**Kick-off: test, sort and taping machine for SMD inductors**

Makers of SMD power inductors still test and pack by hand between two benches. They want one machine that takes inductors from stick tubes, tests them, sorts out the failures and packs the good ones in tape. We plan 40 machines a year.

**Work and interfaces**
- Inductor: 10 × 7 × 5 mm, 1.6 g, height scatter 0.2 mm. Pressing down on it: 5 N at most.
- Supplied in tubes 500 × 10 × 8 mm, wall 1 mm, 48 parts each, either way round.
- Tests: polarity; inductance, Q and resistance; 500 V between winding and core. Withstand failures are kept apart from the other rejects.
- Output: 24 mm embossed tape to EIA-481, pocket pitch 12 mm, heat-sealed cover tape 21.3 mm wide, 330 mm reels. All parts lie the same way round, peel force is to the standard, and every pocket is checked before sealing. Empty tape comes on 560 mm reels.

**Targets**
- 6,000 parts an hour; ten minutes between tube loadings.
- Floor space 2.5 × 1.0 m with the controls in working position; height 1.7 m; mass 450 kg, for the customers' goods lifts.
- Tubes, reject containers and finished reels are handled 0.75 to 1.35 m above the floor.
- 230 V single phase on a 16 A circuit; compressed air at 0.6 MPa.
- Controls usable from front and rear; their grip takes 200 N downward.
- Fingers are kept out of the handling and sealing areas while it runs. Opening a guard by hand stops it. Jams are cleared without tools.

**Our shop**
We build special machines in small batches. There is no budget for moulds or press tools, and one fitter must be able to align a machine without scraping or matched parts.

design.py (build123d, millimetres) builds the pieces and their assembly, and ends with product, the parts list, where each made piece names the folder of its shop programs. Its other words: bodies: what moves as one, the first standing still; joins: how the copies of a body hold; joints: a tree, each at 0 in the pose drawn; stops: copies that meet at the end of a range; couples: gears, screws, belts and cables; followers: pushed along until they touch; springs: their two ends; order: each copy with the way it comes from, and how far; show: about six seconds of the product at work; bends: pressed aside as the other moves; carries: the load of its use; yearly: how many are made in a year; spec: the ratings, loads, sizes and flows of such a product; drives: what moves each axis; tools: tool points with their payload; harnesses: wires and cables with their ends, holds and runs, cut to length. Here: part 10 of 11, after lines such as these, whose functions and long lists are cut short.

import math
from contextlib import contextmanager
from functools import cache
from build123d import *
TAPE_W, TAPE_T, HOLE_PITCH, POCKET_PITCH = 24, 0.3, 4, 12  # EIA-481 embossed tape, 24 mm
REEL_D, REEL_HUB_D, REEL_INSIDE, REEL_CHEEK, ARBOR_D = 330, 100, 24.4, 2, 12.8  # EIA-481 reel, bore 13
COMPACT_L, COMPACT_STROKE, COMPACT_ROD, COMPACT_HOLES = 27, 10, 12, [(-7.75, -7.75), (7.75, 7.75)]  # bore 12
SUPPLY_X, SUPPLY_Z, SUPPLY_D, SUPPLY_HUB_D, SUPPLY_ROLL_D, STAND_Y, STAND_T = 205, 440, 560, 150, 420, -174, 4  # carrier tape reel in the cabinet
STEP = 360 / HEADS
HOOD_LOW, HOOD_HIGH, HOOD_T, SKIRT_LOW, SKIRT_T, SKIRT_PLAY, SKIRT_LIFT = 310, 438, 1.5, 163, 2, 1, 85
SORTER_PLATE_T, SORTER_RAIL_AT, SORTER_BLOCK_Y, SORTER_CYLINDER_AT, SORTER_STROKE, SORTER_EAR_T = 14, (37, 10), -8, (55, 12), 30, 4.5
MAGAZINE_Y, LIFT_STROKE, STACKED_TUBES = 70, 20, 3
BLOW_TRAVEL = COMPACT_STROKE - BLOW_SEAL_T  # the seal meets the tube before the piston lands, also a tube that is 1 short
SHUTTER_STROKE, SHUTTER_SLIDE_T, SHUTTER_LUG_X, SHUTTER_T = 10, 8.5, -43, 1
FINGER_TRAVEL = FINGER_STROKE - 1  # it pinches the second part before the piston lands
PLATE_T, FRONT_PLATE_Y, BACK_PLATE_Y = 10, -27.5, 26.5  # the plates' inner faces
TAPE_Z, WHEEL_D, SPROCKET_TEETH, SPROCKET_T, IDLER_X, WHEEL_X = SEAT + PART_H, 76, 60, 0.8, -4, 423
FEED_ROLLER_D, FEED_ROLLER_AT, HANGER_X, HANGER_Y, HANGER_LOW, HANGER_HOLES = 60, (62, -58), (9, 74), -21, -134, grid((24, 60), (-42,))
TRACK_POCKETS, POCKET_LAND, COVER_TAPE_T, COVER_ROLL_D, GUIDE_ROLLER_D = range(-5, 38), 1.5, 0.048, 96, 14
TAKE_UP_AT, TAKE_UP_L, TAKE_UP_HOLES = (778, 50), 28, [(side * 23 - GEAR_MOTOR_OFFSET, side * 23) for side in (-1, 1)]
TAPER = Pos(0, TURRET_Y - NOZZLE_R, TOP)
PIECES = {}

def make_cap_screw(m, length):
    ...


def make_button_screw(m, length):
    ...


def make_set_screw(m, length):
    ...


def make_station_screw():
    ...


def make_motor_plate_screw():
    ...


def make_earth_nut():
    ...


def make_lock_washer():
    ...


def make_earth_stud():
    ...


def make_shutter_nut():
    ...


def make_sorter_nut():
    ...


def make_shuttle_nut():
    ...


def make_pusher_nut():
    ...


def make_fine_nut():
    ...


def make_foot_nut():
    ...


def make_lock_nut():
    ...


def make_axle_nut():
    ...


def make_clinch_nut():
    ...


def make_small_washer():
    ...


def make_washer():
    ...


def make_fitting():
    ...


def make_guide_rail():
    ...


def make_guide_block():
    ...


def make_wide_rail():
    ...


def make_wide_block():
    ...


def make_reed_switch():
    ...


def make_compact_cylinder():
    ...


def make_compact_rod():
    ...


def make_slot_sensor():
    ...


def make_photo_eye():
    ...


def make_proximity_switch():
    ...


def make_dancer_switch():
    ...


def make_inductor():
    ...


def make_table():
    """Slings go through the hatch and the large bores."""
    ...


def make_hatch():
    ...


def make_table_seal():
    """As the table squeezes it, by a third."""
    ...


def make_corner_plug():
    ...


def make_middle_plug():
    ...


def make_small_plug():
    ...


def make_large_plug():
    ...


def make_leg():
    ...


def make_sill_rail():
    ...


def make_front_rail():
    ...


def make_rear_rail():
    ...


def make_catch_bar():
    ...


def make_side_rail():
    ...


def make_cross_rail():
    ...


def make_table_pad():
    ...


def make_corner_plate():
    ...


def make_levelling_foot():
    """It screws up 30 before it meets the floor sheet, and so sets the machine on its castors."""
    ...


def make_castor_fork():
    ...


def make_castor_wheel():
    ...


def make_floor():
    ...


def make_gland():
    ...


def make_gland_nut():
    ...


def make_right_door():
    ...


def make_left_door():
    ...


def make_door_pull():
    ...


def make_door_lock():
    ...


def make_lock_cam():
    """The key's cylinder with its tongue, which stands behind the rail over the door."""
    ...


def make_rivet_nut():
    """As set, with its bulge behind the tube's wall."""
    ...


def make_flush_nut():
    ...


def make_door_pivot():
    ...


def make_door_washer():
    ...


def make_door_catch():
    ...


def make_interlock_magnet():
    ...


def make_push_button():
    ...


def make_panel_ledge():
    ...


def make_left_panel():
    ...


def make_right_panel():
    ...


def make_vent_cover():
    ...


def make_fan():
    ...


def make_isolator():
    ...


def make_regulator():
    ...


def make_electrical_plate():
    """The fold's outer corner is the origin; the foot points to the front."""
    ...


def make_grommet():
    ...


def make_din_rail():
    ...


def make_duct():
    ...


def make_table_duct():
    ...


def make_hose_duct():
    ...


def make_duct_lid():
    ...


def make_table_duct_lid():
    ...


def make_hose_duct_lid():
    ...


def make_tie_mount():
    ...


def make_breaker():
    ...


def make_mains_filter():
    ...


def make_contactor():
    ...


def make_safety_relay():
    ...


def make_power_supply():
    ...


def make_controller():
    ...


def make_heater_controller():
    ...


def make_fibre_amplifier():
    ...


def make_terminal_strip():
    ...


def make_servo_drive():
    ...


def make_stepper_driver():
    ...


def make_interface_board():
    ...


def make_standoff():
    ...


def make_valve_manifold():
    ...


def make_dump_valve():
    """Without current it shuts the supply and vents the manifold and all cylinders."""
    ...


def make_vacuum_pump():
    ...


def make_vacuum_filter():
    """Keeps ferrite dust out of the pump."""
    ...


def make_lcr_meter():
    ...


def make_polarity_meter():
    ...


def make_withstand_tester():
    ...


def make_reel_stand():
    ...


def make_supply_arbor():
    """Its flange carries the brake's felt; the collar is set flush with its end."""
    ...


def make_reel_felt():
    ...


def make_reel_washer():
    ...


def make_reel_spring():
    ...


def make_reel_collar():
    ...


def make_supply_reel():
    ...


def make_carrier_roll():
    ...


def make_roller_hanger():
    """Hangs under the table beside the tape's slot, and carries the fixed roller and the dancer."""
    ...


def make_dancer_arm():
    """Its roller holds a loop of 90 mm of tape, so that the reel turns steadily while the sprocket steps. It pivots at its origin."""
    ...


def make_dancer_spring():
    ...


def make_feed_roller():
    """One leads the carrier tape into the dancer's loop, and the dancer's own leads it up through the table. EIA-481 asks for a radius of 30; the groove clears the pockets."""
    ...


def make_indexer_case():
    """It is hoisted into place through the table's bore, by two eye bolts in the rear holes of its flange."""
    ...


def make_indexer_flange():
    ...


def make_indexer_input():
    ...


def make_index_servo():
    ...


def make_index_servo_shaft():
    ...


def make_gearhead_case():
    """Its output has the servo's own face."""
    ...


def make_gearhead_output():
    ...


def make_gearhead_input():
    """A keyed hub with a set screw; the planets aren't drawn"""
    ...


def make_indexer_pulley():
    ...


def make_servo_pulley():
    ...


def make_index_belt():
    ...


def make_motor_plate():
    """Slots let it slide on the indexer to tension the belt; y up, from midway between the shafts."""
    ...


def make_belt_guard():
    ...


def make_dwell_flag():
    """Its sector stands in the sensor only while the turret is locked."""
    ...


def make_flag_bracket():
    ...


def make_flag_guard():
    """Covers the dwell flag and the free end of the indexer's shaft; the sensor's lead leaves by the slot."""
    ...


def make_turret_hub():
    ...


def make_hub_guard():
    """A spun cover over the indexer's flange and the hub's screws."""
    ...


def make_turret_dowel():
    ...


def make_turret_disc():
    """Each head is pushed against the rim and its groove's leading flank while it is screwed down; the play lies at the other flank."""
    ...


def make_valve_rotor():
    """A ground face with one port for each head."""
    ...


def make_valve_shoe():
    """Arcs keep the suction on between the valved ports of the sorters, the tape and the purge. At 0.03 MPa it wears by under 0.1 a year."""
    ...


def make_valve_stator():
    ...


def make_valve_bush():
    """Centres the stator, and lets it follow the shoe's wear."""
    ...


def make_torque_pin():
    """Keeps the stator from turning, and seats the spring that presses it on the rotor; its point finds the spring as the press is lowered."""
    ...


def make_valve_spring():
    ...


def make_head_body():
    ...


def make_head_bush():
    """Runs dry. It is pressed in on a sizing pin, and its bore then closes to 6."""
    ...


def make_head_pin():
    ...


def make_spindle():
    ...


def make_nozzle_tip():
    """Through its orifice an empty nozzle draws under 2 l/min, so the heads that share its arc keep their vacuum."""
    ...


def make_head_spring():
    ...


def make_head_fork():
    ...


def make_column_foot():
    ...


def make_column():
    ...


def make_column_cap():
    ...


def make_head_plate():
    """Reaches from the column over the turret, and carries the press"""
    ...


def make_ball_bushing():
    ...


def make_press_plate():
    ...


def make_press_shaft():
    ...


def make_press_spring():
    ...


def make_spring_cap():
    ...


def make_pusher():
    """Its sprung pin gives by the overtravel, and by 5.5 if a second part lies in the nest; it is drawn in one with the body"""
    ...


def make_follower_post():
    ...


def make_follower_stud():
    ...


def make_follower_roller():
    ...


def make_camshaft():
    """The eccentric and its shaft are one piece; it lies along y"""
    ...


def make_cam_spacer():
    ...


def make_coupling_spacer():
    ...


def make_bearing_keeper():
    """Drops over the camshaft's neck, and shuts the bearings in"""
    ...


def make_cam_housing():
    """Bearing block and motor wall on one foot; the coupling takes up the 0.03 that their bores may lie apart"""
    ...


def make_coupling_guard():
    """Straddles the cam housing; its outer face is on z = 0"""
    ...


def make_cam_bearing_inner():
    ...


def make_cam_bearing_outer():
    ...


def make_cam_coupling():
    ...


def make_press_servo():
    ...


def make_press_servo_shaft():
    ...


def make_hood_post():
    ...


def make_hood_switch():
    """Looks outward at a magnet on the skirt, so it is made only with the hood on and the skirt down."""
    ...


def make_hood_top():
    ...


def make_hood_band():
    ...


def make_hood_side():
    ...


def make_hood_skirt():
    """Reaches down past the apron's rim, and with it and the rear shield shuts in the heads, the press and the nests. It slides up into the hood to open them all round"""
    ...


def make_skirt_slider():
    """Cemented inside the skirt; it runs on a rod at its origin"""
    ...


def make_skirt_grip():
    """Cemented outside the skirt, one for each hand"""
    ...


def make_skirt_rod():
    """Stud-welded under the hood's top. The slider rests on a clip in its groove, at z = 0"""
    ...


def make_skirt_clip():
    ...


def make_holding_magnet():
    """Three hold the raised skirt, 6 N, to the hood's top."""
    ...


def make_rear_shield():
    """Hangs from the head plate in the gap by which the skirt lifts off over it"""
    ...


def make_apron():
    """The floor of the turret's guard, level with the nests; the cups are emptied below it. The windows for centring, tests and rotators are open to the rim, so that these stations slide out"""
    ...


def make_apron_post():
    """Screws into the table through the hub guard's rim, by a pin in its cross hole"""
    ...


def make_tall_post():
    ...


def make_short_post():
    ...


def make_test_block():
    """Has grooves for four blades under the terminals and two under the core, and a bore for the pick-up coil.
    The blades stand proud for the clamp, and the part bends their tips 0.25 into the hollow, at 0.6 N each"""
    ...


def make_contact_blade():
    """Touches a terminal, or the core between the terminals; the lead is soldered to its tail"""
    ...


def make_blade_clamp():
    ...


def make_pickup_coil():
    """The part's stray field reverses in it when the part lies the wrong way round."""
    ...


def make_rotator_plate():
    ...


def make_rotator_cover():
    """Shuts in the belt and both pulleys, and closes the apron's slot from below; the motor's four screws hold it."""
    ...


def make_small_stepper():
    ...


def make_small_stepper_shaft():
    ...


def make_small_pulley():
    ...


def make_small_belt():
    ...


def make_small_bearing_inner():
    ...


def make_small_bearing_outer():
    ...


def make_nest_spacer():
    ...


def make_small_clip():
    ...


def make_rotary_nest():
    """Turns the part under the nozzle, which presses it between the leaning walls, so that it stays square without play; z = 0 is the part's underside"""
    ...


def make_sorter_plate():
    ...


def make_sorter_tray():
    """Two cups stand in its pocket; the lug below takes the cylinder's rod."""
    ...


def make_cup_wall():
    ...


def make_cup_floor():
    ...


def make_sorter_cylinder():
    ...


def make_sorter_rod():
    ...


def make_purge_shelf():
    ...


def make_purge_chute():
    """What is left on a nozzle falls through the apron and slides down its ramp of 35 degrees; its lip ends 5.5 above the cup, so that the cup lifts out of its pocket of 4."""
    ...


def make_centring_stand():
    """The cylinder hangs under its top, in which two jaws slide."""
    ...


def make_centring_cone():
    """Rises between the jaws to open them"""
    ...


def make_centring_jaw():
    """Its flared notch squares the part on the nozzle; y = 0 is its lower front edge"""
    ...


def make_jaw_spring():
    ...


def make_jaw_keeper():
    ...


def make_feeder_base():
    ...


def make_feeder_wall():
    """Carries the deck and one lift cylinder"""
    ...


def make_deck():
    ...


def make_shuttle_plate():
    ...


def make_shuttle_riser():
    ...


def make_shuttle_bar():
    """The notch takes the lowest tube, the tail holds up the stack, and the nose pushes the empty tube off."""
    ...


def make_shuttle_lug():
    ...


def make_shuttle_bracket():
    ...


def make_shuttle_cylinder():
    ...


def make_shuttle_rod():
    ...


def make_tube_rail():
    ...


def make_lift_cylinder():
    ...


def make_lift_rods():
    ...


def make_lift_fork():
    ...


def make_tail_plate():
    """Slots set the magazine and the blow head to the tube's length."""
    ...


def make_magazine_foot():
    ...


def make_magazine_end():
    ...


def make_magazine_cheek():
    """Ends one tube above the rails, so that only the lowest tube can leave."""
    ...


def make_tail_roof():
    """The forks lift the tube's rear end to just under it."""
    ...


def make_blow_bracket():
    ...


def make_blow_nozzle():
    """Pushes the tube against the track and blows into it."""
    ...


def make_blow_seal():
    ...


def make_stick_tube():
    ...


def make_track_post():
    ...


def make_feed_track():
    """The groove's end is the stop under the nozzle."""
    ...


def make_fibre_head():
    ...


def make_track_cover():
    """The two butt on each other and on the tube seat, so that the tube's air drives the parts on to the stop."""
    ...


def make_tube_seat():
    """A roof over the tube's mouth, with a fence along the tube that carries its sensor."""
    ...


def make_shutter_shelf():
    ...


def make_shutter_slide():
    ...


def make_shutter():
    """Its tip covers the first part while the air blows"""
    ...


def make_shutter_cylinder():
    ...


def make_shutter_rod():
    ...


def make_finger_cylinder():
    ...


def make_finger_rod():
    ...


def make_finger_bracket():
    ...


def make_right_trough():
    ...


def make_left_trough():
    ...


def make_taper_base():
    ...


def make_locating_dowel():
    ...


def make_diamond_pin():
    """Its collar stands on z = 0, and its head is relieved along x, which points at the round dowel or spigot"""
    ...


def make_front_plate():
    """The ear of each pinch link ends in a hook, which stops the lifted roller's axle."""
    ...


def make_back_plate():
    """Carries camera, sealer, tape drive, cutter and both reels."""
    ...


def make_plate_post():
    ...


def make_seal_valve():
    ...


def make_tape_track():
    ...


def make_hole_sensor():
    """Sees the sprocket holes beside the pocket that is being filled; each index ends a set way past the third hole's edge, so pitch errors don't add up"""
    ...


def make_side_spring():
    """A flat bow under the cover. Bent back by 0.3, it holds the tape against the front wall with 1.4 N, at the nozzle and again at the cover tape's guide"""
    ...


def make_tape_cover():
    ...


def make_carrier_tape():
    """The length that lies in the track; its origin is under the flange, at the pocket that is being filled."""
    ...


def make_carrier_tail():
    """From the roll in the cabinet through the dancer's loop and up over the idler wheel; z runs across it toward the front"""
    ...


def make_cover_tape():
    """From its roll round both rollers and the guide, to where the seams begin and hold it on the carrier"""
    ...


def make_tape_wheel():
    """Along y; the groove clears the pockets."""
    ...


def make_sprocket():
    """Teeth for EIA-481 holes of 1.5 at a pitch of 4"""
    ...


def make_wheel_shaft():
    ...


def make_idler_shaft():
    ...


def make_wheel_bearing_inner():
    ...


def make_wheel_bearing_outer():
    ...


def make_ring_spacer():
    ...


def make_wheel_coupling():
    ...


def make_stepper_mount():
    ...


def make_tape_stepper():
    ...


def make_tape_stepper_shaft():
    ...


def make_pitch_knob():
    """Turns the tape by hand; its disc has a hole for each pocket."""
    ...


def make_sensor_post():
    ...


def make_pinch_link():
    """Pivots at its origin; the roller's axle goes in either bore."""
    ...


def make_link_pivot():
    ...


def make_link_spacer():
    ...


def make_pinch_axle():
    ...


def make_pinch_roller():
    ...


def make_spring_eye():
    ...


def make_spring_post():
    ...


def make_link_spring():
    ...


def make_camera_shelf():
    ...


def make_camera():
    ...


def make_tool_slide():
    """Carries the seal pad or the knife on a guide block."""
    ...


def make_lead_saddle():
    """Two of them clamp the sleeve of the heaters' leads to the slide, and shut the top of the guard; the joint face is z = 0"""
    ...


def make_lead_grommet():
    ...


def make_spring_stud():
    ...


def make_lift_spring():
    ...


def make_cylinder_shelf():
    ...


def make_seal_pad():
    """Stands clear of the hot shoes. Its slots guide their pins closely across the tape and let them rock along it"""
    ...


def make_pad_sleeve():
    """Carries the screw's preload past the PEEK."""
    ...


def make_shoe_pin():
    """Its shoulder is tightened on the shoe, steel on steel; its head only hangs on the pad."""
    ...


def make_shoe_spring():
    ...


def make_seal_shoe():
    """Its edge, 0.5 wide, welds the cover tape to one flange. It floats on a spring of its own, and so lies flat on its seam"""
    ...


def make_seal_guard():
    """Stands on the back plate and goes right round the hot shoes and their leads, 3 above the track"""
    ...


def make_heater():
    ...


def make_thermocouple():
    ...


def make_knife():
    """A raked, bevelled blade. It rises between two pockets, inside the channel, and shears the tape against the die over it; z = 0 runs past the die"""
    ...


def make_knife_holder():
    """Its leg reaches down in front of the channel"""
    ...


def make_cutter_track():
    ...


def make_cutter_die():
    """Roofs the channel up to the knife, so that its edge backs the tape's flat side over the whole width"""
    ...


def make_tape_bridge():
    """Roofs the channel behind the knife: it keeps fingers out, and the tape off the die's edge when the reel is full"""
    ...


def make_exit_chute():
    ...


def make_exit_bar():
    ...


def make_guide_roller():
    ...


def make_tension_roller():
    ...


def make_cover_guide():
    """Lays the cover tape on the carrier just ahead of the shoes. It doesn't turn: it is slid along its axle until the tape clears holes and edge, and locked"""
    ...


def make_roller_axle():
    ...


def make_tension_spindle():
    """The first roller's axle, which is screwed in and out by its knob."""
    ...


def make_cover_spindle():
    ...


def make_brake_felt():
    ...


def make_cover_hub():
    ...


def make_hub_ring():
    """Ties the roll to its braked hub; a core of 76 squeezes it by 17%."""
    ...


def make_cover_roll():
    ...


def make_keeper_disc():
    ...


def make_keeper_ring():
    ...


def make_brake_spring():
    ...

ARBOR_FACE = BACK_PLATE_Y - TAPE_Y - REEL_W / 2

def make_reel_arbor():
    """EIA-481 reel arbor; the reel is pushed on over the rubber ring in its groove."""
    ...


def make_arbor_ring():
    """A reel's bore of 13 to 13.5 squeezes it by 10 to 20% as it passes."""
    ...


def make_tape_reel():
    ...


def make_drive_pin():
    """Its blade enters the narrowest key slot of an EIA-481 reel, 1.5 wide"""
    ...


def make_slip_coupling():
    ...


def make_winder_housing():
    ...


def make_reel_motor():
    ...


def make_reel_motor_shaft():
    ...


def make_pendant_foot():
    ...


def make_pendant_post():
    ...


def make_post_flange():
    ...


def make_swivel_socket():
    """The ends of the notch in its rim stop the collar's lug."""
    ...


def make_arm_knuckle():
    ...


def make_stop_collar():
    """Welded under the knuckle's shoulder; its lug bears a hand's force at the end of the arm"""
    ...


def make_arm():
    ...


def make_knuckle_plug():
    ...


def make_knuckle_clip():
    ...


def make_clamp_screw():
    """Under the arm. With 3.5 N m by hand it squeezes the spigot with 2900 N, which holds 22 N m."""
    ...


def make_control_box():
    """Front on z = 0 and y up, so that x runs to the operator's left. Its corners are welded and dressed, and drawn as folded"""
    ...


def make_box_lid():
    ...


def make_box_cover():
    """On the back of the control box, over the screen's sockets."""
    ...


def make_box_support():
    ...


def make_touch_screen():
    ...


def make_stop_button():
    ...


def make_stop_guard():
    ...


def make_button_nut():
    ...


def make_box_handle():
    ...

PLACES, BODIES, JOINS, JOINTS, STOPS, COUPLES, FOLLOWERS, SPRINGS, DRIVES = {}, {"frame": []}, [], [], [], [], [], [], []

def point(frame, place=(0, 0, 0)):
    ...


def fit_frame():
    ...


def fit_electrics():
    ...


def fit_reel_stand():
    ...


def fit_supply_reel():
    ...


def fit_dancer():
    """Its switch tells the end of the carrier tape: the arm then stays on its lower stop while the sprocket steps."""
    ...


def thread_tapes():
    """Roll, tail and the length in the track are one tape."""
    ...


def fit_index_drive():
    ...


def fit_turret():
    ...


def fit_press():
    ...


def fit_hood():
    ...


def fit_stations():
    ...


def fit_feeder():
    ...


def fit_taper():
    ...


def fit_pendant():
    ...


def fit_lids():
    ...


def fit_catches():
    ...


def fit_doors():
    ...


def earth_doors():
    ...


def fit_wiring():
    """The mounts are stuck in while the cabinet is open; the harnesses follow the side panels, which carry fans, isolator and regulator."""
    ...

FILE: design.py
for fit_module in (fit_frame, fit_electrics, fit_index_drive, fit_dancer, fit_reel_stand, fit_stations, fit_feeder, fit_taper, fit_turret, fit_press, fit_pendant,
                   fit_catches, fit_wiring, fit_lids, fit_supply_reel, thread_tapes, fit_hood, fit_doors, earth_doors):
    fit_module()

if __name__ == "__main__":
    assembly = Compound(children=[
        *[place * make_station_screw() for place in PLACES["Station screw"]],  # Station screw
        *[place * make_motor_plate_screw() for place in PLACES["Motor plate screw"]],  # Motor plate screw
        *[place * make_earth_nut() for place in PLACES["Earth nut"]],  # Earth nut
        *[place * make_lock_washer() for place in PLACES["Lock washer"]],  # Lock washer
        *[place * make_earth_stud() for place in PLACES["Earth stud"]],  # Earth stud
        *[place * make_shutter_nut() for place in PLACES["Shutter nut"]],  # Shutter nut
        *[place * make_sorter_nut() for place in PLACES["Sorter nut"]],  # Sorter nut
        *[place * make_shuttle_nut() for place in PLACES["Shuttle nut"]],  # Shuttle nut
        *[place * make_pusher_nut() for place in PLACES["Pusher nut"]],  # Pusher nut
        *[place * make_fine_nut() for place in PLACES["Fine nut"]],  # Fine nut
        *[place * make_foot_nut() for place in PLACES["Foot nut"]],  # Foot nut
        *[place * make_lock_nut() for place in PLACES["Lock nut"]],  # Lock nut
        *[place * make_axle_nut() for place in PLACES["Axle nut"]],  # Axle nut
        *[place * make_clinch_nut() for place in PLACES["Clinch nut"]],  # Clinch nut
        *[place * make_small_washer() for place in PLACES["Small washer"]],  # Small washer
        *[place * make_washer() for place in PLACES["Washer"]],  # Washer
        *[place * make_fitting() for place in PLACES["Fitting"]],  # Fitting
        *[place * make_guide_rail() for place in PLACES["Guide rail"]],  # Guide rail
        *[place * make_guide_block() for place in PLACES["Guide block"]],  # Guide block

        *[place * make_wide_rail() for place in PLACES["Wide rail"]],  # Wide rail
        *[place * make_wide_block() for place in PLACES["Wide block"]],  # Wide block
        *[place * make_reed_switch() for place in PLACES["Reed switch"]],  # Reed switch
        *[place * make_compact_cylinder() for place in PLACES["Compact cylinder"]],  # Compact cylinder
        *[place * make_compact_rod() for place in PLACES["Compact rod"]],  # Compact rod
        *[place * make_slot_sensor() for place in PLACES["Slot sensor"]],  # Slot sensor
        *[place * make_photo_eye() for place in PLACES["Photo eye"]],
        *[place * make_proximity_switch() for place in PLACES["Proximity switch"]],  # Proximity switch
        *[place * make_dancer_switch() for place in PLACES["Dancer switch"]],  # Dancer switch
        *[place * make_inductor() for place in PLACES["Inductor"]],  # Inductor
        *[place * make_table() for place in PLACES["Table"]],  # Table
        *[place * make_hatch() for place in PLACES["Hatch"]],  # Hatch
        *[place * make_table_seal() for place in PLACES["Table seal"]],  # Table seal
        *[place * make_corner_plug() for place in PLACES["Corner plug"]],  # Corner plug
        *[place * make_middle_plug() for place in PLACES["Middle plug"]],  # Middle plug
        *[place * make_small_plug() for place in PLACES["Small plug"]],  # Small plug
        *[place * make_large_plug() for place in PLACES["Large plug"]],  # Large plug
        *[place * make_leg() for place in PLACES["Leg"]],  # Leg
        *[place * make_sill_rail() for place in PLACES["Sill rail"]],  # Sill rail
        *[place * make_front_rail() for place in PLACES["Front rail"]],  # Front rail
        *[place * make_rear_rail() for place in PLACES["Rear rail"]],  # Rear rail
        *[place * make_catch_bar() for place in PLACES["Catch bar"]],  # Catch bar
        *[place * make_side_rail() for place in PLACES["Side rail"]],  # Side rail
        *[place * make_cross_rail() for place in PLACES["Cross rail"]],  # Cross rail
        *[place * make_table_pad() for place in PLACES["Table pad"]],  # Table pad
        *[place * make_corner_plate() for place in PLACES["Corner plate"]],  # Corner plate
        *[place * make_levelling_foot() for place in PLACES["Levelling foot"]],  # Levelling foot
        *[place * make_castor_fork() for place in PLACES["Castor fork"]],  # Castor fork
        *[place * make_castor_wheel() for place in PLACES["Castor wheel"]],  # Castor wheel
        *[place * make_floor() for place in PLACES["Floor"]],  # Floor
        *[place * make_gland() for place in PLACES["Gland"]],  # Gland
        *[place * make_gland_nut() for place in PLACES["Gland nut"]],  # Gland nut
        *[place * make_right_door() for place in PLACES["Right door"]],  # Right door
        *[place * make_left_door() for place in PLACES["Left door"]],  # Left door
        *[place * make_door_pull() for place in PLACES["Door pull"]],  # Door pull
        *[place * make_door_lock() for place in PLACES["Door lock"]],  # Door lock
        *[place * make_lock_cam() for place in PLACES["Lock cam"]],  # Lock cam
        *[place * make_rivet_nut() for place in PLACES["Rivet nut"]],  # Rivet nut
        *[place * make_flush_nut() for place in PLACES["Flush nut"]],  # Flush nut
        *[place * make_door_pivot() for place in PLACES["Door pivot"]],  # Door pivot
        *[place * make_door_washer() for place in PLACES["Door washer"]],  # Door washer
        *[place * make_door_catch() for place in PLACES["Door catch"]],  # Door catch
        *[place * make_interlock_magnet() for place in PLACES["Interlock magnet"]],  # Interlock magnet
        *[place * make_push_button() for place in PLACES["Push button"]],  # Push button
        *[place * make_panel_ledge() for place in PLACES["Panel ledge"]],  # Panel ledge
        *[place * make_left_panel() for place in PLACES["Left panel"]],  # Left panel
        *[place * make_right_panel() for place in PLACES["Right panel"]],  # Right panel
        *[place * make_vent_cover() for place in PLACES["Vent cover"]],  # Vent cover
        *[place * make_fan() for place in PLACES["Fan"]],  # Fan
        *[place * make_isolator() for place in PLACES["Isolator"]],  # Isolator
        *[place * make_regulator() for place in PLACES["Regulator"]],  # Regulator
        *[place * make_electrical_plate() for place in PLACES["Electrical plate"]],  # Electrical plate
        *[place * make_grommet() for place in PLACES["Grommet"]],  # Grommet
        *[place * make_din_rail() for place in PLACES["Din rail"]],  # Din rail
        *[place * make_duct() for place in PLACES["Duct"]],  # Duct
        *[place * make_table_duct() for place in PLACES["Table duct"]],  # Table duct
        *[place * make_hose_duct() for place in PLACES["Hose duct"]],  # Hose duct
        *[place * make_duct_lid() for place in PLACES["Duct lid"]],  # Duct lid
        *[place * make_table_duct_lid() for place in PLACES["Table duct lid"]],  # Table duct lid
        *[place * make_hose_duct_lid() for place in PLACES["Hose duct lid"]],  # Hose duct lid
        *[place * make_tie_mount() for place in PLACES["Tie mount"]],  # Tie mount
        *[place * make_breaker() for place in PLACES["Breaker"]],  # Breaker
        *[place * make_mains_filter() for place in PLACES["Mains filter"]],  # Mains filter
        *[place * make_contactor() for place in PLACES["Contactor"]],  # Contactor
        *[place * make_safety_relay() for place in PLACES["Safety relay"]],  # Safety relay
        *[place * make_power_supply() for place in PLACES["Power supply"]],  # Power supply
        *[place * make_controller() for place in PLACES["Controller"]],  # Controller
        *[place * make_heater_controller() for place in PLACES["Heater controller"]],  # Heater controller
        *[place * make_fibre_amplifier() for place in PLACES["Fibre amplifier"]],  # Fibre amplifier
        *[place * make_terminal_strip() for place in PLACES["Terminal strip"]],  # Terminal strip
        *[place * make_servo_drive() for place in PLACES["Servo drive"]],  # Servo drive
        *[place * make_stepper_driver() for place in PLACES["Stepper driver"]],  # Stepper driver
        *[place * make_interface_board() for place in PLACES["Interface board"]],  # Interface board
        *[place * make_standoff() for place in PLACES["Standoff"]],  # Standoff
        *[place * make_valve_manifold() for place in PLACES["Valve manifold"]],  # Valve manifold
        *[place * make_dump_valve() for place in PLACES["Dump valve"]],  # Dump valve
        *[place * make_vacuum_pump() for place in PLACES["Vacuum pump"]],  # Vacuum pump
        *[place * make_vacuum_filter() for place in PLACES["Vacuum filter"]],  # Vacuum filter
        *[place * make_lcr_meter() for place in PLACES["Lcr meter"]],  # Lcr meter
        *[place * make_polarity_meter() for place in PLACES["Polarity meter"]],  # Polarity meter
        *[place * make_withstand_tester() for place in PLACES["Withstand tester"]],  # Withstand tester
        *[place * make_reel_stand() for place in PLACES["Reel stand"]],  # Reel stand
        *[place * make_supply_arbor() for place in PLACES["Supply arbor"]],  # Supply arbor
        *[place * make_reel_felt() for place in PLACES["Reel felt"]],  # Reel felt
        *[place * make_reel_washer() for place in PLACES["Reel washer"]],  # Reel washer
        *[place * make_reel_spring() for place in PLACES["Reel spring"]],  # Reel spring
        *[place * make_reel_collar() for place in PLACES["Reel collar"]],  # Reel collar
        *[place * make_supply_reel() for place in PLACES["Supply reel"]],  # Supply reel
        *[place * make_carrier_roll() for place in PLACES["Carrier roll"]],  # Carrier roll
        *[place * make_roller_hanger() for place in PLACES["Roller hanger"]],  # Roller hanger
        *[place * make_dancer_arm() for place in PLACES["Dancer arm"]],  # Dancer arm
        *[place * make_dancer_spring() for place in PLACES["Dancer spring"]],  # Dancer spring
        *[place * make_feed_roller() for place in PLACES["Feed roller"]],  # Feed roller
        *[place * make_indexer_case() for place in PLACES["Indexer case"]],  # Indexer case
        *[place * make_indexer_flange() for place in PLACES["Indexer flange"]],  # Indexer flange
        *[place * make_indexer_input() for place in PLACES["Indexer input"]],  # Indexer input
        *[place * make_index_servo() for place in PLACES["Index servo"]],  # Index servo
        *[place * make_index_servo_shaft() for place in PLACES["Index servo shaft"]],  # Index servo shaft
        *[place * make_gearhead_case() for place in PLACES["Gearhead case"]],  # Gearhead case
        *[place * make_gearhead_output() for place in PLACES["Gearhead output"]],  # Gearhead output
        *[place * make_gearhead_input() for place in PLACES["Gearhead input"]],  # Gearhead input
        *[place * make_indexer_pulley() for place in PLACES["Indexer pulley"]],  # Indexer pulley
        *[place * make_servo_pulley() for place in PLACES["Servo pulley"]],  # Servo pulley
        *[place * make_index_belt() for place in PLACES["Index belt"]],  # Index belt
        *[place * make_motor_plate() for place in PLACES["Motor plate"]],  # Motor plate
        *[place * make_belt_guard() for place in PLACES["Belt guard"]],  # Belt guard
        *[place * make_dwell_flag() for place in PLACES["Dwell flag"]],  # Dwell flag
        *[place * make_flag_bracket() for place in PLACES["Flag bracket"]],  # Flag bracket
        *[place * make_flag_guard() for place in PLACES["Flag guard"]],  # Flag guard
        *[place * make_turret_hub() for place in PLACES["Turret hub"]],  # Turret hub
        *[place * make_hub_guard() for place in PLACES["Hub guard"]],  # Hub guard
        *[place * make_turret_dowel() for place in PLACES["Turret dowel"]],  # Turret dowel
        *[place * make_turret_disc() for place in PLACES["Turret disc"]],  # Turret disc
        *[place * make_valve_rotor() for place in PLACES["Valve rotor"]],  # Valve rotor
        *[place * make_valve_shoe() for place in PLACES["Valve shoe"]],  # Valve shoe
        *[place * make_valve_stator() for place in PLACES["Valve stator"]],  # Valve stator
        *[place * make_valve_bush() for place in PLACES["Valve bush"]],  # Valve bush
        *[place * make_torque_pin() for place in PLACES["Torque pin"]],  # Torque pin
        *[place * make_valve_spring() for place in PLACES["Valve spring"]],  # Valve spring
        *[place * make_head_body() for place in PLACES["Head body"]],  # Head body
        *[place * make_head_bush() for place in PLACES["Head bush"]],  # Head bush
        *[place * make_head_pin() for place in PLACES["Head pin"]],  # Head pin
        *[place * make_spindle() for place in PLACES["Spindle"]],  # Spindle
        *[place * make_nozzle_tip() for place in PLACES["Nozzle tip"]],  # Nozzle tip
        *[place * make_head_spring() for place in PLACES["Head spring"]],  # Head spring
        *[place * make_head_fork() for place in PLACES["Head fork"]],  # Head fork
        *[place * make_column_foot() for place in PLACES["Column foot"]],  # Column foot
        *[place * make_column() for place in PLACES["Column"]],  # Column
        *[place * make_column_cap() for place in PLACES["Column cap"]],  # Column cap
        *[place * make_head_plate() for place in PLACES["Head plate"]],  # Head plate
        *[place * make_ball_bushing() for place in PLACES["Ball bushing"]],  # Ball bushing
        *[place * make_press_plate() for place in PLACES["Press plate"]],  # Press plate
        *[place * make_press_shaft() for place in PLACES["Press shaft"]],  # Press shaft
        *[place * make_press_spring() for place in PLACES["Press spring"]],  # Press spring
        *[place * make_spring_cap() for place in PLACES["Spring cap"]],  # Spring cap
        *[place * make_pusher() for place in PLACES["Pusher"]],  # Pusher
        *[place * make_follower_post() for place in PLACES["Follower post"]],  # Follower post
        *[place * make_follower_stud() for place in PLACES["Follower stud"]],  # Follower stud
        *[place * make_follower_roller() for place in PLACES["Follower roller"]],  # Follower roller
        *[place * make_camshaft() for place in PLACES["Camshaft"]],  # Camshaft
        *[place * make_cam_spacer() for place in PLACES["Cam spacer"]],  # Cam spacer
        *[place * make_coupling_spacer() for place in PLACES["Coupling spacer"]],  # Coupling spacer
        *[place * make_bearing_keeper() for place in PLACES["Bearing keeper"]],  # Bearing keeper
        *[place * make_cam_housing() for place in PLACES["Cam housing"]],  # Cam housing
        *[place * make_coupling_guard() for place in PLACES["Coupling guard"]],  # Coupling guard
        *[place * make_cam_bearing_inner() for place in PLACES["Cam bearing inner"]],  # Cam bearing inner
        *[place * make_cam_bearing_outer() for place in PLACES["Cam bearing outer"]],  # Cam bearing outer
        *[place * make_cam_coupling() for place in PLACES["Cam coupling"]],  # Cam coupling
        *[place * make_press_servo() for place in PLACES["Press servo"]],  # Press servo
        *[place * make_press_servo_shaft() for place in PLACES["Press servo shaft"]],  # Press servo shaft
        *[place * make_hood_post() for place in PLACES["Hood post"]],  # Hood post
        *[place * make_hood_switch() for place in PLACES["Hood switch"]],  # Hood switch
        *[place * make_hood_top() for place in PLACES["Hood top"]],  # Hood top
        *[place * make_hood_band() for place in PLACES["Hood band"]],  # Hood band
        *[place * make_hood_side() for place in PLACES["Hood side"]],  # Hood side
        *[place * make_hood_skirt() for place in PLACES["Hood skirt"]],  # Hood skirt
        *[place * make_skirt_slider() for place in PLACES["Skirt slider"]],  # Skirt slider
        *[place * make_skirt_grip() for place in PLACES["Skirt grip"]],  # Skirt grip
        *[place * make_skirt_rod() for place in PLACES["Skirt rod"]],  # Skirt rod
        *[place * make_skirt_clip() for place in PLACES["Skirt clip"]],  # Skirt clip
        *[place * make_holding_magnet() for place in PLACES["Holding magnet"]],  # Holding magnet
        *[place * make_rear_shield() for place in PLACES["Rear shield"]],  # Rear shield
        *[place * make_apron() for place in PLACES["Apron"]],  # Apron
        *[place * make_apron_post() for place in PLACES["Apron post"]],  # Apron post
        *[place * make_tall_post() for place in PLACES["Tall post"]],  # Tall post
        *[place * make_short_post() for place in PLACES["Short post"]],  # Short post
        *[place * make_test_block() for place in PLACES["Test block"]],  # Test block
        *[place * make_contact_blade() for place in PLACES["Contact blade"]],  # Contact blade
        *[place * make_blade_clamp() for place in PLACES["Blade clamp"]],  # Blade clamp
        *[place * make_pickup_coil() for place in PLACES["Pickup coil"]],  # Pickup coil
        *[place * make_rotator_plate() for place in PLACES["Rotator plate"]],  # Rotator plate
        *[place * make_rotator_cover() for place in PLACES["Rotator cover"]],  # Rotator cover
        *[place * make_small_stepper() for place in PLACES["Small stepper"]],  # Small stepper
        *[place * make_small_stepper_shaft() for place in PLACES["Small stepper shaft"]],  # Small stepper shaft
        *[place * make_small_pulley() for place in PLACES["Small pulley"]],  # Small pulley
        *[place * make_small_belt() for place in PLACES["Small belt"]],  # Small belt
        *[place * make_small_bearing_inner() for place in PLACES["Small bearing inner"]],  # Small bearing inner
        *[place * make_small_bearing_outer() for place in PLACES["Small bearing outer"]],  # Small bearing outer
        *[place * make_nest_spacer() for place in PLACES["Nest spacer"]],  # Nest spacer
        *[place * make_small_clip() for place in PLACES["Small clip"]],  # Small clip
        *[place * make_rotary_nest() for place in PLACES["Rotary nest"]],  # Rotary nest
        *[place * make_sorter_plate() for place in PLACES["Sorter plate"]],  # Sorter plate
        *[place * make_sorter_tray() for place in PLACES["Sorter tray"]],  # Sorter tray
        *[place * make_cup_wall() for place in PLACES["Cup wall"]],  # Cup wall
        *[place * make_cup_floor() for place in PLACES["Cup floor"]],  # Cup floor
        *[place * make_sorter_cylinder() for place in PLACES["Sorter cylinder"]],  # Sorter cylinder
        *[place * make_sorter_rod() for place in PLACES["Sorter rod"]],  # Sorter rod
        *[place * make_purge_shelf() for place in PLACES["Purge shelf"]],  # Purge shelf
        *[place * make_purge_chute() for place in PLACES["Purge chute"]],  # Purge chute
        *[place * make_centring_stand() for place in PLACES["Centring stand"]],  # Centring stand
        *[place * make_centring_cone() for place in PLACES["Centring cone"]],  # Centring cone
        *[place * make_centring_jaw() for place in PLACES["Centring jaw"]],  # Centring jaw
        *[place * make_jaw_spring() for place in PLACES["Jaw spring"]],  # Jaw spring
        *[place * make_jaw_keeper() for place in PLACES["Jaw keeper"]],  # Jaw keeper
        *[place * make_feeder_base() for place in PLACES["Feeder base"]],  # Feeder base
        *[place * make_feeder_wall() for place in PLACES["Feeder wall"]],  # Feeder wall
        *[place * make_deck() for place in PLACES["Deck"]],  # Deck
        *[place * make_shuttle_plate() for place in PLACES["Shuttle plate"]],  # Shuttle plate
        *[place * make_shuttle_riser() for place in PLACES["Shuttle riser"]],  # Shuttle riser
        *[place * make_shuttle_bar() for place in PLACES["Shuttle bar"]],  # Shuttle bar
        *[place * make_shuttle_lug() for place in PLACES["Shuttle lug"]],  # Shuttle lug
        *[place * make_shuttle_bracket() for place in PLACES["Shuttle bracket"]],  # Shuttle bracket
        *[place * make_shuttle_cylinder() for place in PLACES["Shuttle cylinder"]],  # Shuttle cylinder
        *[place * make_shuttle_rod() for place in PLACES["Shuttle rod"]],  # Shuttle rod
        *[place * make_tube_rail() for place in PLACES["Tube rail"]],  # Tube rail
        *[place * make_lift_cylinder() for place in PLACES["Lift cylinder"]],  # Lift cylinder
        *[place * make_lift_rods() for place in PLACES["Lift rods"]],  # Lift rods
        *[place * make_lift_fork() for place in PLACES["Lift fork"]],  # Lift fork
        *[place * make_tail_plate() for place in PLACES["Tail plate"]],  # Tail plate
        *[place * make_magazine_foot() for place in PLACES["Magazine foot"]],  # Magazine foot
        *[place * make_magazine_end() for place in PLACES["Magazine end"]],  # Magazine end
        *[place * make_magazine_cheek() for place in PLACES["Magazine cheek"]],  # Magazine cheek
        *[place * make_tail_roof() for place in PLACES["Tail roof"]],  # Tail roof
        *[place * make_blow_bracket() for place in PLACES["Blow bracket"]],  # Blow bracket
        *[place * make_blow_nozzle() for place in PLACES["Blow nozzle"]],  # Blow nozzle
        *[place * make_blow_seal() for place in PLACES["Blow seal"]],  # Blow seal
        *[place * make_stick_tube() for place in PLACES["Stick tube"]],  # Stick tube
        *[place * make_track_post() for place in PLACES["Track post"]],  # Track post
        *[place * make_feed_track() for place in PLACES["Feed track"]],  # Feed track
        *[place * make_fibre_head() for place in PLACES["Fibre head"]],  # Fibre head
        *[place * make_track_cover() for place in PLACES["Track cover"]],  # Track cover
        *[place * make_tube_seat() for place in PLACES["Tube seat"]],  # Tube seat
        *[place * make_shutter_shelf() for place in PLACES["Shutter shelf"]],  # Shutter shelf
        *[place * make_shutter_slide() for place in PLACES["Shutter slide"]],  # Shutter slide
        *[place * make_shutter() for place in PLACES["Shutter"]],  # Shutter
        *[place * make_shutter_cylinder() for place in PLACES["Shutter cylinder"]],  # Shutter cylinder
        *[place * make_shutter_rod() for place in PLACES["Shutter rod"]],  # Shutter rod
        *[place * make_finger_cylinder() for place in PLACES["Finger cylinder"]],  # Finger cylinder
        *[place * make_finger_rod() for place in PLACES["Finger rod"]],  # Finger rod
        *[place * make_finger_bracket() for place in PLACES["Finger bracket"]],  # Finger bracket
        *[place * make_right_trough() for place in PLACES["Right trough"]],  # Right trough
        *[place * make_left_trough() for place in PLACES["Left trough"]],  # Left trough
        *[place * make_taper_base() for place in PLACES["Taper base"]],  # Taper base
        *[place * make_locating_dowel() for place in PLACES["Locating dowel"]],  # Locating dowel
        *[place * make_diamond_pin() for place in PLACES["Diamond pin"]],  # Diamond pin
        *[place * make_front_plate() for place in PLACES["Front plate"]],  # Front plate
        *[place * make_back_plate() for place in PLACES["Back plate"]],  # Back plate
        *[place * make_plate_post() for place in PLACES["Plate post"]],  # Plate post
        *[place * make_seal_valve() for place in PLACES["Seal valve"]],  # Seal valve
        *[place * make_tape_track() for place in PLACES["Tape track"]],  # Tape track
        *[place * make_hole_sensor() for place in PLACES["Hole sensor"]],  # Hole sensor
        *[place * make_side_spring() for place in PLACES["Side spring"]],  # Side spring
        *[place * make_tape_cover() for place in PLACES["Tape cover"]],  # Tape cover
        *[place * make_carrier_tape() for place in PLACES["Carrier tape"]],  # Carrier tape
        *[place * make_carrier_tail() for place in PLACES["Carrier tail"]],  # Carrier tail
        *[place * make_cover_tape() for place in PLACES["Cover tape"]],  # Cover tape
        *[place * make_tape_wheel() for place in PLACES["Tape wheel"]],  # Tape wheel
        *[place * make_sprocket() for place in PLACES["Sprocket"]],  # Sprocket
        *[place * make_wheel_shaft() for place in PLACES["Wheel shaft"]],  # Wheel shaft
        *[place * make_idler_shaft() for place in PLACES["Idler shaft"]],  # Idler shaft
        *[place * make_wheel_bearing_inner() for place in PLACES["Wheel bearing inner"]],  # Wheel bearing inner
        *[place * make_wheel_bearing_outer() for place in PLACES["Wheel bearing outer"]],  # Wheel bearing outer
        *[place * make_ring_spacer() for place in PLACES["Ring spacer"]],  # Ring spacer
        *[place * make_wheel_coupling() for place in PLACES["Wheel coupling"]],  # Wheel coupling
        *[place * make_stepper_mount() for place in PLACES["Stepper mount"]],  # Stepper mount
        *[place * make_tape_stepper() for place in PLACES["Tape stepper"]],  # Tape stepper
        *[place * make_tape_stepper_shaft() for place in PLACES["Tape stepper shaft"]],  # Tape stepper shaft
        *[place * make_pitch_knob() for place in PLACES["Pitch knob"]],  # Pitch knob
        *[place * make_sensor_post() for place in PLACES["Sensor post"]],  # Sensor post
        *[place * make_pinch_link() for place in PLACES["Pinch link"]],  # Pinch link
        *[place * make_link_pivot() for place in PLACES["Link pivot"]],  # Link pivot
        *[place * make_link_spacer() for place in PLACES["Link spacer"]],  # Link spacer
        *[place * make_pinch_axle() for place in PLACES["Pinch axle"]],  # Pinch axle
        *[place * make_pinch_roller() for place in PLACES["Pinch roller"]],  # Pinch roller
        *[place * make_spring_eye() for place in PLACES["Spring eye"]],  # Spring eye
        *[place * make_spring_post() for place in PLACES["Spring post"]],  # Spring post
        *[place * make_link_spring() for place in PLACES["Link spring"]],  # Link spring
        *[place * make_camera_shelf() for place in PLACES["Camera shelf"]],  # Camera shelf
        *[place * make_camera() for place in PLACES["Camera"]],  # Camera
        *[place * make_tool_slide() for place in PLACES["Tool slide"]],  # Tool slide
        *[place * make_lead_saddle() for place in PLACES["Lead saddle"]],  # Lead saddle
        *[place * make_lead_grommet() for place in PLACES["Lead grommet"]],  # Lead grommet
        *[place * make_spring_stud() for place in PLACES["Spring stud"]],  # Spring stud
        *[place * make_lift_spring() for place in PLACES["Lift spring"]],  # Lift spring
        *[place * make_cylinder_shelf() for place in PLACES["Cylinder shelf"]],  # Cylinder shelf
        *[place * make_seal_pad() for place in PLACES["Seal pad"]],  # Seal pad
        *[place * make_pad_sleeve() for place in PLACES["Pad sleeve"]],  # Pad sleeve
        *[place * make_shoe_pin() for place in PLACES["Shoe pin"]],  # Shoe pin
        *[place * make_shoe_spring() for place in PLACES["Shoe spring"]],  # Shoe spring
        *[place * make_seal_shoe() for place in PLACES["Seal shoe"]],  # Seal shoe
        *[place * make_seal_guard() for place in PLACES["Seal guard"]],  # Seal guard
        *[place * make_heater() for place in PLACES["Heater"]],  # Heater
        *[place * make_thermocouple() for place in PLACES["Thermocouple"]],  # Thermocouple
        *[place * make_knife() for place in PLACES["Knife"]],  # Knife
        *[place * make_knife_holder() for place in PLACES["Knife holder"]],  # Knife holder
        *[place * make_cutter_track() for place in PLACES["Cutter track"]],  # Cutter track
        *[place * make_cutter_die() for place in PLACES["Cutter die"]],  # Cutter die
        *[place * make_tape_bridge() for place in PLACES["Tape bridge"]],  # Tape bridge
        *[place * make_exit_chute() for place in PLACES["Exit chute"]],  # Exit chute
        *[place * make_exit_bar() for place in PLACES["Exit bar"]],  # Exit bar
        *[place * make_guide_roller() for place in PLACES["Guide roller"]],  # Guide roller
        *[place * make_tension_roller() for place in PLACES["Tension roller"]],  # Tension roller
        *[place * make_cover_guide() for place in PLACES["Cover guide"]],  # Cover guide
        *[place * make_roller_axle() for place in PLACES["Roller axle"]],  # Roller axle
        *[place * make_tension_spindle() for place in PLACES["Tension spindle"]],  # Tension spindle
        *[place * make_cover_spindle() for place in PLACES["Cover spindle"]],  # Cover spindle
        *[place * make_brake_felt() for place in PLACES["Brake felt"]],  # Brake felt
        *[place * make_cover_hub() for place in PLACES["Cover hub"]],  # Cover hub
        *[place * make_hub_ring() for place in PLACES["Hub ring"]],  # Hub ring
        *[place * make_cover_roll() for place in PLACES["Cover roll"]],  # Cover roll
        *[place * make_keeper_disc() for place in PLACES["Keeper disc"]],  # Keeper disc
        *[place * make_keeper_ring() for place in PLACES["Keeper ring"]],  # Keeper ring
        *[place * make_brake_spring() for place in PLACES["Brake spring"]],  # Brake spring
        *[place * make_reel_arbor() for place in PLACES["Reel arbor"]],  # Reel arbor
        *[place * make_arbor_ring() for place in PLACES["Arbor ring"]],  # Arbor ring
        *[place * make_tape_reel() for place in PLACES["Tape reel"]],  # Tape reel
        *[place * make_drive_pin() for place in PLACES["Drive pin"]],  # Drive pin
        *[place * make_slip_coupling() for place in PLACES["Slip coupling"]],  # Slip coupling
        *[place * make_winder_housing() for place in PLACES["Winder housing"]],  # Winder housing
        *[place * make_reel_motor() for place in PLACES["Reel motor"]],  # Reel motor
        *[place * make_reel_motor_shaft() for place in PLACES["Reel motor shaft"]],  # Reel motor shaft
        *[place * make_pendant_foot() for place in PLACES["Pendant foot"]],  # Pendant foot
        *[place * make_pendant_post() for place in PLACES["Pendant post"]],  # Pendant post
        *[place * make_post_flange() for place in PLACES["Post flange"]],  # Post flange
        *[place * make_swivel_socket() for place in PLACES["Swivel socket"]],  # Swivel socket
        *[place * make_arm_knuckle() for place in PLACES["Arm knuckle"]],  # Arm knuckle
        *[place * make_stop_collar() for place in PLACES["Stop collar"]],  # Stop collar
        *[place * make_arm() for place in PLACES["Arm"]],  # Arm
        *[place * make_knuckle_plug() for place in PLACES["Knuckle plug"]],  # Knuckle plug
        *[place * make_knuckle_clip() for place in PLACES["Knuckle clip"]],  # Knuckle clip
        *[place * make_clamp_screw() for place in PLACES["Clamp screw"]],  # Clamp screw
        *[place * make_control_box() for place in PLACES["Control box"]],  # Control box
        *[place * make_box_lid() for place in PLACES["Box lid"]],  # Box lid
        *[place * make_box_cover() for place in PLACES["Box cover"]],  # Box cover
        *[place * make_box_support() for place in PLACES["Box support"]],  # Box support
        *[place * make_touch_screen() for place in PLACES["Touch screen"]],  # Touch screen
        *[place * make_stop_button() for place in PLACES["Stop button"]],  # Stop button
        *[place * make_stop_guard() for place in PLACES["Stop guard"]],  # Stop guard
        *[place * make_button_nut() for place in PLACES["Button nut"]],  # Button nut
        *[place * make_box_handle() for place in PLACES["Box handle"]],  # Box handle
        *[place * make_button_screw(3, 6) for place in PLACES["Button screw M3x6"]],  # Button screw M3x6
        *[place * make_button_screw(3, 8) for place in PLACES["Button screw M3x8"]],  # Button screw M3x8
        *[place * make_button_screw(3, 12) for place in PLACES["Button screw M3x12"]],  # Button screw M3x12
        *[place * make_button_screw(4, 8) for place in PLACES["Button screw M4x8"]],  # Button screw M4x8
        *[place * make_button_screw(4, 10) for place in PLACES["Button screw M4x10"]],  # Button screw M4x10
        *[place * make_button_screw(5, 10) for place in PLACES["Button screw M5x10"]],  # Button screw M5x10
        *[place * make_button_screw(5, 16) for place in PLACES["Button screw M5x16"]],  # Button screw M5x16

        *[place * make_button_screw(6, 16) for place in PLACES["Button screw M6x16"]],  # Button screw M6x16
        *[place * make_cap_screw(2, 5) for place in PLACES["Screw M2x5"]],  # Screw M2x5
        *[place * make_cap_screw(3, 5) for place in PLACES["Screw M3x5"]],  # Screw M3x5
        *[place * make_cap_screw(3, 8) for place in PLACES["Screw M3x8"]],  # Screw M3x8
        *[place * make_cap_screw(3, 10) for place in PLACES["Screw M3x10"]],  # Screw M3x10
        *[place * make_cap_screw(3, 12) for place in PLACES["Screw M3x12"]],  # Screw M3x12
        *[place * make_cap_screw(3, 16) for place in PLACES["Screw M3x16"]],  # Screw M3x16
        *[place * make_cap_screw(3, 20) for place in PLACES["Screw M3x20"]],  # Screw M3x20
        *[place * make_cap_screw(3, 25) for place in PLACES["Screw M3x25"]],  # Screw M3x25
        *[place * make_cap_screw(3, 30) for place in PLACES["Screw M3x30"]],  # Screw M3x30
        *[place * make_cap_screw(3, 35) for place in PLACES["Screw M3x35"]],  # Screw M3x35
        *[place * make_cap_screw(4, 12) for place in PLACES["Screw M4x12"]],  # Screw M4x12
        *[place * make_cap_screw(4, 16) for place in PLACES["Screw M4x16"]],  # Screw M4x16
        *[place * make_cap_screw(4, 20) for place in PLACES["Screw M4x20"]],  # Screw M4x20
        *[place * make_cap_screw(4, 25) for place in PLACES["Screw M4x25"]],  # Screw M4x25
        *[place * make_cap_screw(4, 30) for place in PLACES["Screw M4x30"]],  # Screw M4x30
        *[place * make_cap_screw(4, 35) for place in PLACES["Screw M4x35"]],  # Screw M4x35
        *[place * make_cap_screw(4, 50) for place in PLACES["Screw M4x50"]],  # Screw M4x50
        *[place * make_cap_screw(5, 10) for place in PLACES["Screw M5x10"]],  # Screw M5x10
        *[place * make_cap_screw(5, 12) for place in PLACES["Screw M5x12"]],  # Screw M5x12
        *[place * make_cap_screw(5, 16) for place in PLACES["Screw M5x16"]],  # Screw M5x16
        *[place * make_cap_screw(5, 20) for place in PLACES["Screw M5x20"]],  # Screw M5x20
        *[place * make_cap_screw(5, 25) for place in PLACES["Screw M5x25"]],  # Screw M5x25
        *[place * make_cap_screw(5, 40) for place in PLACES["Screw M5x40"]],  # Screw M5x40
        *[place * make_cap_screw(5, 50) for place in PLACES["Screw M5x50"]],  # Screw M5x50
        *[place * make_cap_screw(6, 16) for place in PLACES["Screw M6x16"]],  # Screw M6x16
        *[place * make_cap_screw(6, 20) for place in PLACES["Screw M6x20"]],  # Screw M6x20
        *[place * make_cap_screw(6, 25) for place in PLACES["Screw M6x25"]],  # Screw M6x25
        *[place * make_cap_screw(8, 16) for place in PLACES["Screw M8x16"]],  # Screw M8x16
        *[place * make_cap_screw(8, 20) for place in PLACES["Screw M8x20"]],  # Screw M8x20
        *[place * make_cap_screw(8, 25) for place in PLACES["Screw M8x25"]],  # Screw M8x25
        *[place * make_cap_screw(8, 30) for place in PLACES["Screw M8x30"]],  # Screw M8x30
        *[place * make_set_screw(3, 5) for place in PLACES["Set screw M3x5"]],  # Set screw M3x5
        *[place * make_set_screw(3, 10) for place in PLACES["Set screw M3x10"]],  # Set screw M3x10
        *[place * make_set_screw(4, 6) for place in PLACES["Set screw M4x6"]],  # Set screw M4x6
        *[place * make_set_screw(4, 10) for place in PLACES["Set screw M4x10"]],  # Set screw M4x10
        *[place * make_set_screw(5, 8) for place in PLACES["Set screw M5x8"]],  # Set screw M5x8
        *[place * make_set_screw(5, 12) for place in PLACES["Set screw M5x12"]],  # Set screw M5x12
        *[place * make_set_screw(6, 10) for place in PLACES["Set screw M6x10"]],  # Set screw M6x10
    ])


def indexed(beats):
    """Where the turret stands after so many beats, and each wheel that a tape runs over."""
    wheels = {"tape wheel": SPROCKET_TEETH * HOLE_PITCH / math.pi, "idler wheel": WHEEL_D, "feed roller": -FEED_ROLLER_D, "dancer roller": FEED_ROLLER_D, "supply reel": -SUPPLY_ROLL_D, "take-up reel": REEL_HUB_D,
              "cover reel": -COVER_ROLL_D, "guide roller 1": -GUIDE_ROLLER_D, "guide roller 2": GUIDE_ROLLER_D}
    return {"turret": STEP * beats, **{wheel: round(360 * POCKET_PITCH * beats / (math.pi * d), 1) for wheel, d in wheels.items()}}


SHOW = [
    {"move": {"cutter": -COMPACT_STROKE, "blow head": -BLOW_TRAVEL}, "seconds": 0.3},
    {"move": {"cutter": 0, "tube lift 1": -LIFT_STROKE, "tube lift 2": -LIFT_STROKE}, "seconds": 0.4},
    {"move": {"tube lift 1": 0, "tube lift 2": 0}, "seconds": 0.4},
    {"move": {"blow head": 0, "press cam": 180, "sealer": COMPACT_STROKE}, "seconds": 0.35},
    {"move": {"centring cone": -COMPACT_STROKE, "rotator 1": 180, "rotator 2": 180}, "seconds": 0.3},
    {"move": {"press cam": 360, "sealer": 0, "centring cone": 0}, "seconds": 0.35},
    {"move": {**indexed(0.5), "shutter": -SHUTTER_STROKE, "finger": -FINGER_TRAVEL, "sorter 1": -SORTER_STROKE, "sorter 2": -SORTER_STROKE}, "seconds": 0.3, "steady": True},
    {"move": {**indexed(1), "shutter": 0, "finger": 0}, "seconds": 0.3, "steady": True},
    {"move": {"shuttle": MAGAZINE_Y}, "seconds": 0.9},
    {"move": {"skirt": SKIRT_LIFT}, "seconds": 0.9},
]
REEL_SEAT = point(TAPER, (TAKE_UP_AT[0], BACK_PLATE_Y - ARBOR_FACE, TAKE_UP_AT[1]))

product = {
    "name": "Inductor test, sort and taping machine",
    "yearly": 40,

    "pieces": PIECES,
    "bodies": BODIES,
    "joins": JOINS,
    "joints": JOINTS,
    "stops": STOPS,
    "couples": COUPLES,
    "followers": FOLLOWERS,
    "springs": SPRINGS,
    "bends": [["Side spring-1", "Carrier tape-1"], ["Side spring-2", "Carrier tape-1"], ["Carrier tail-1", "Feed roller-2"]],
    "drives": DRIVES,
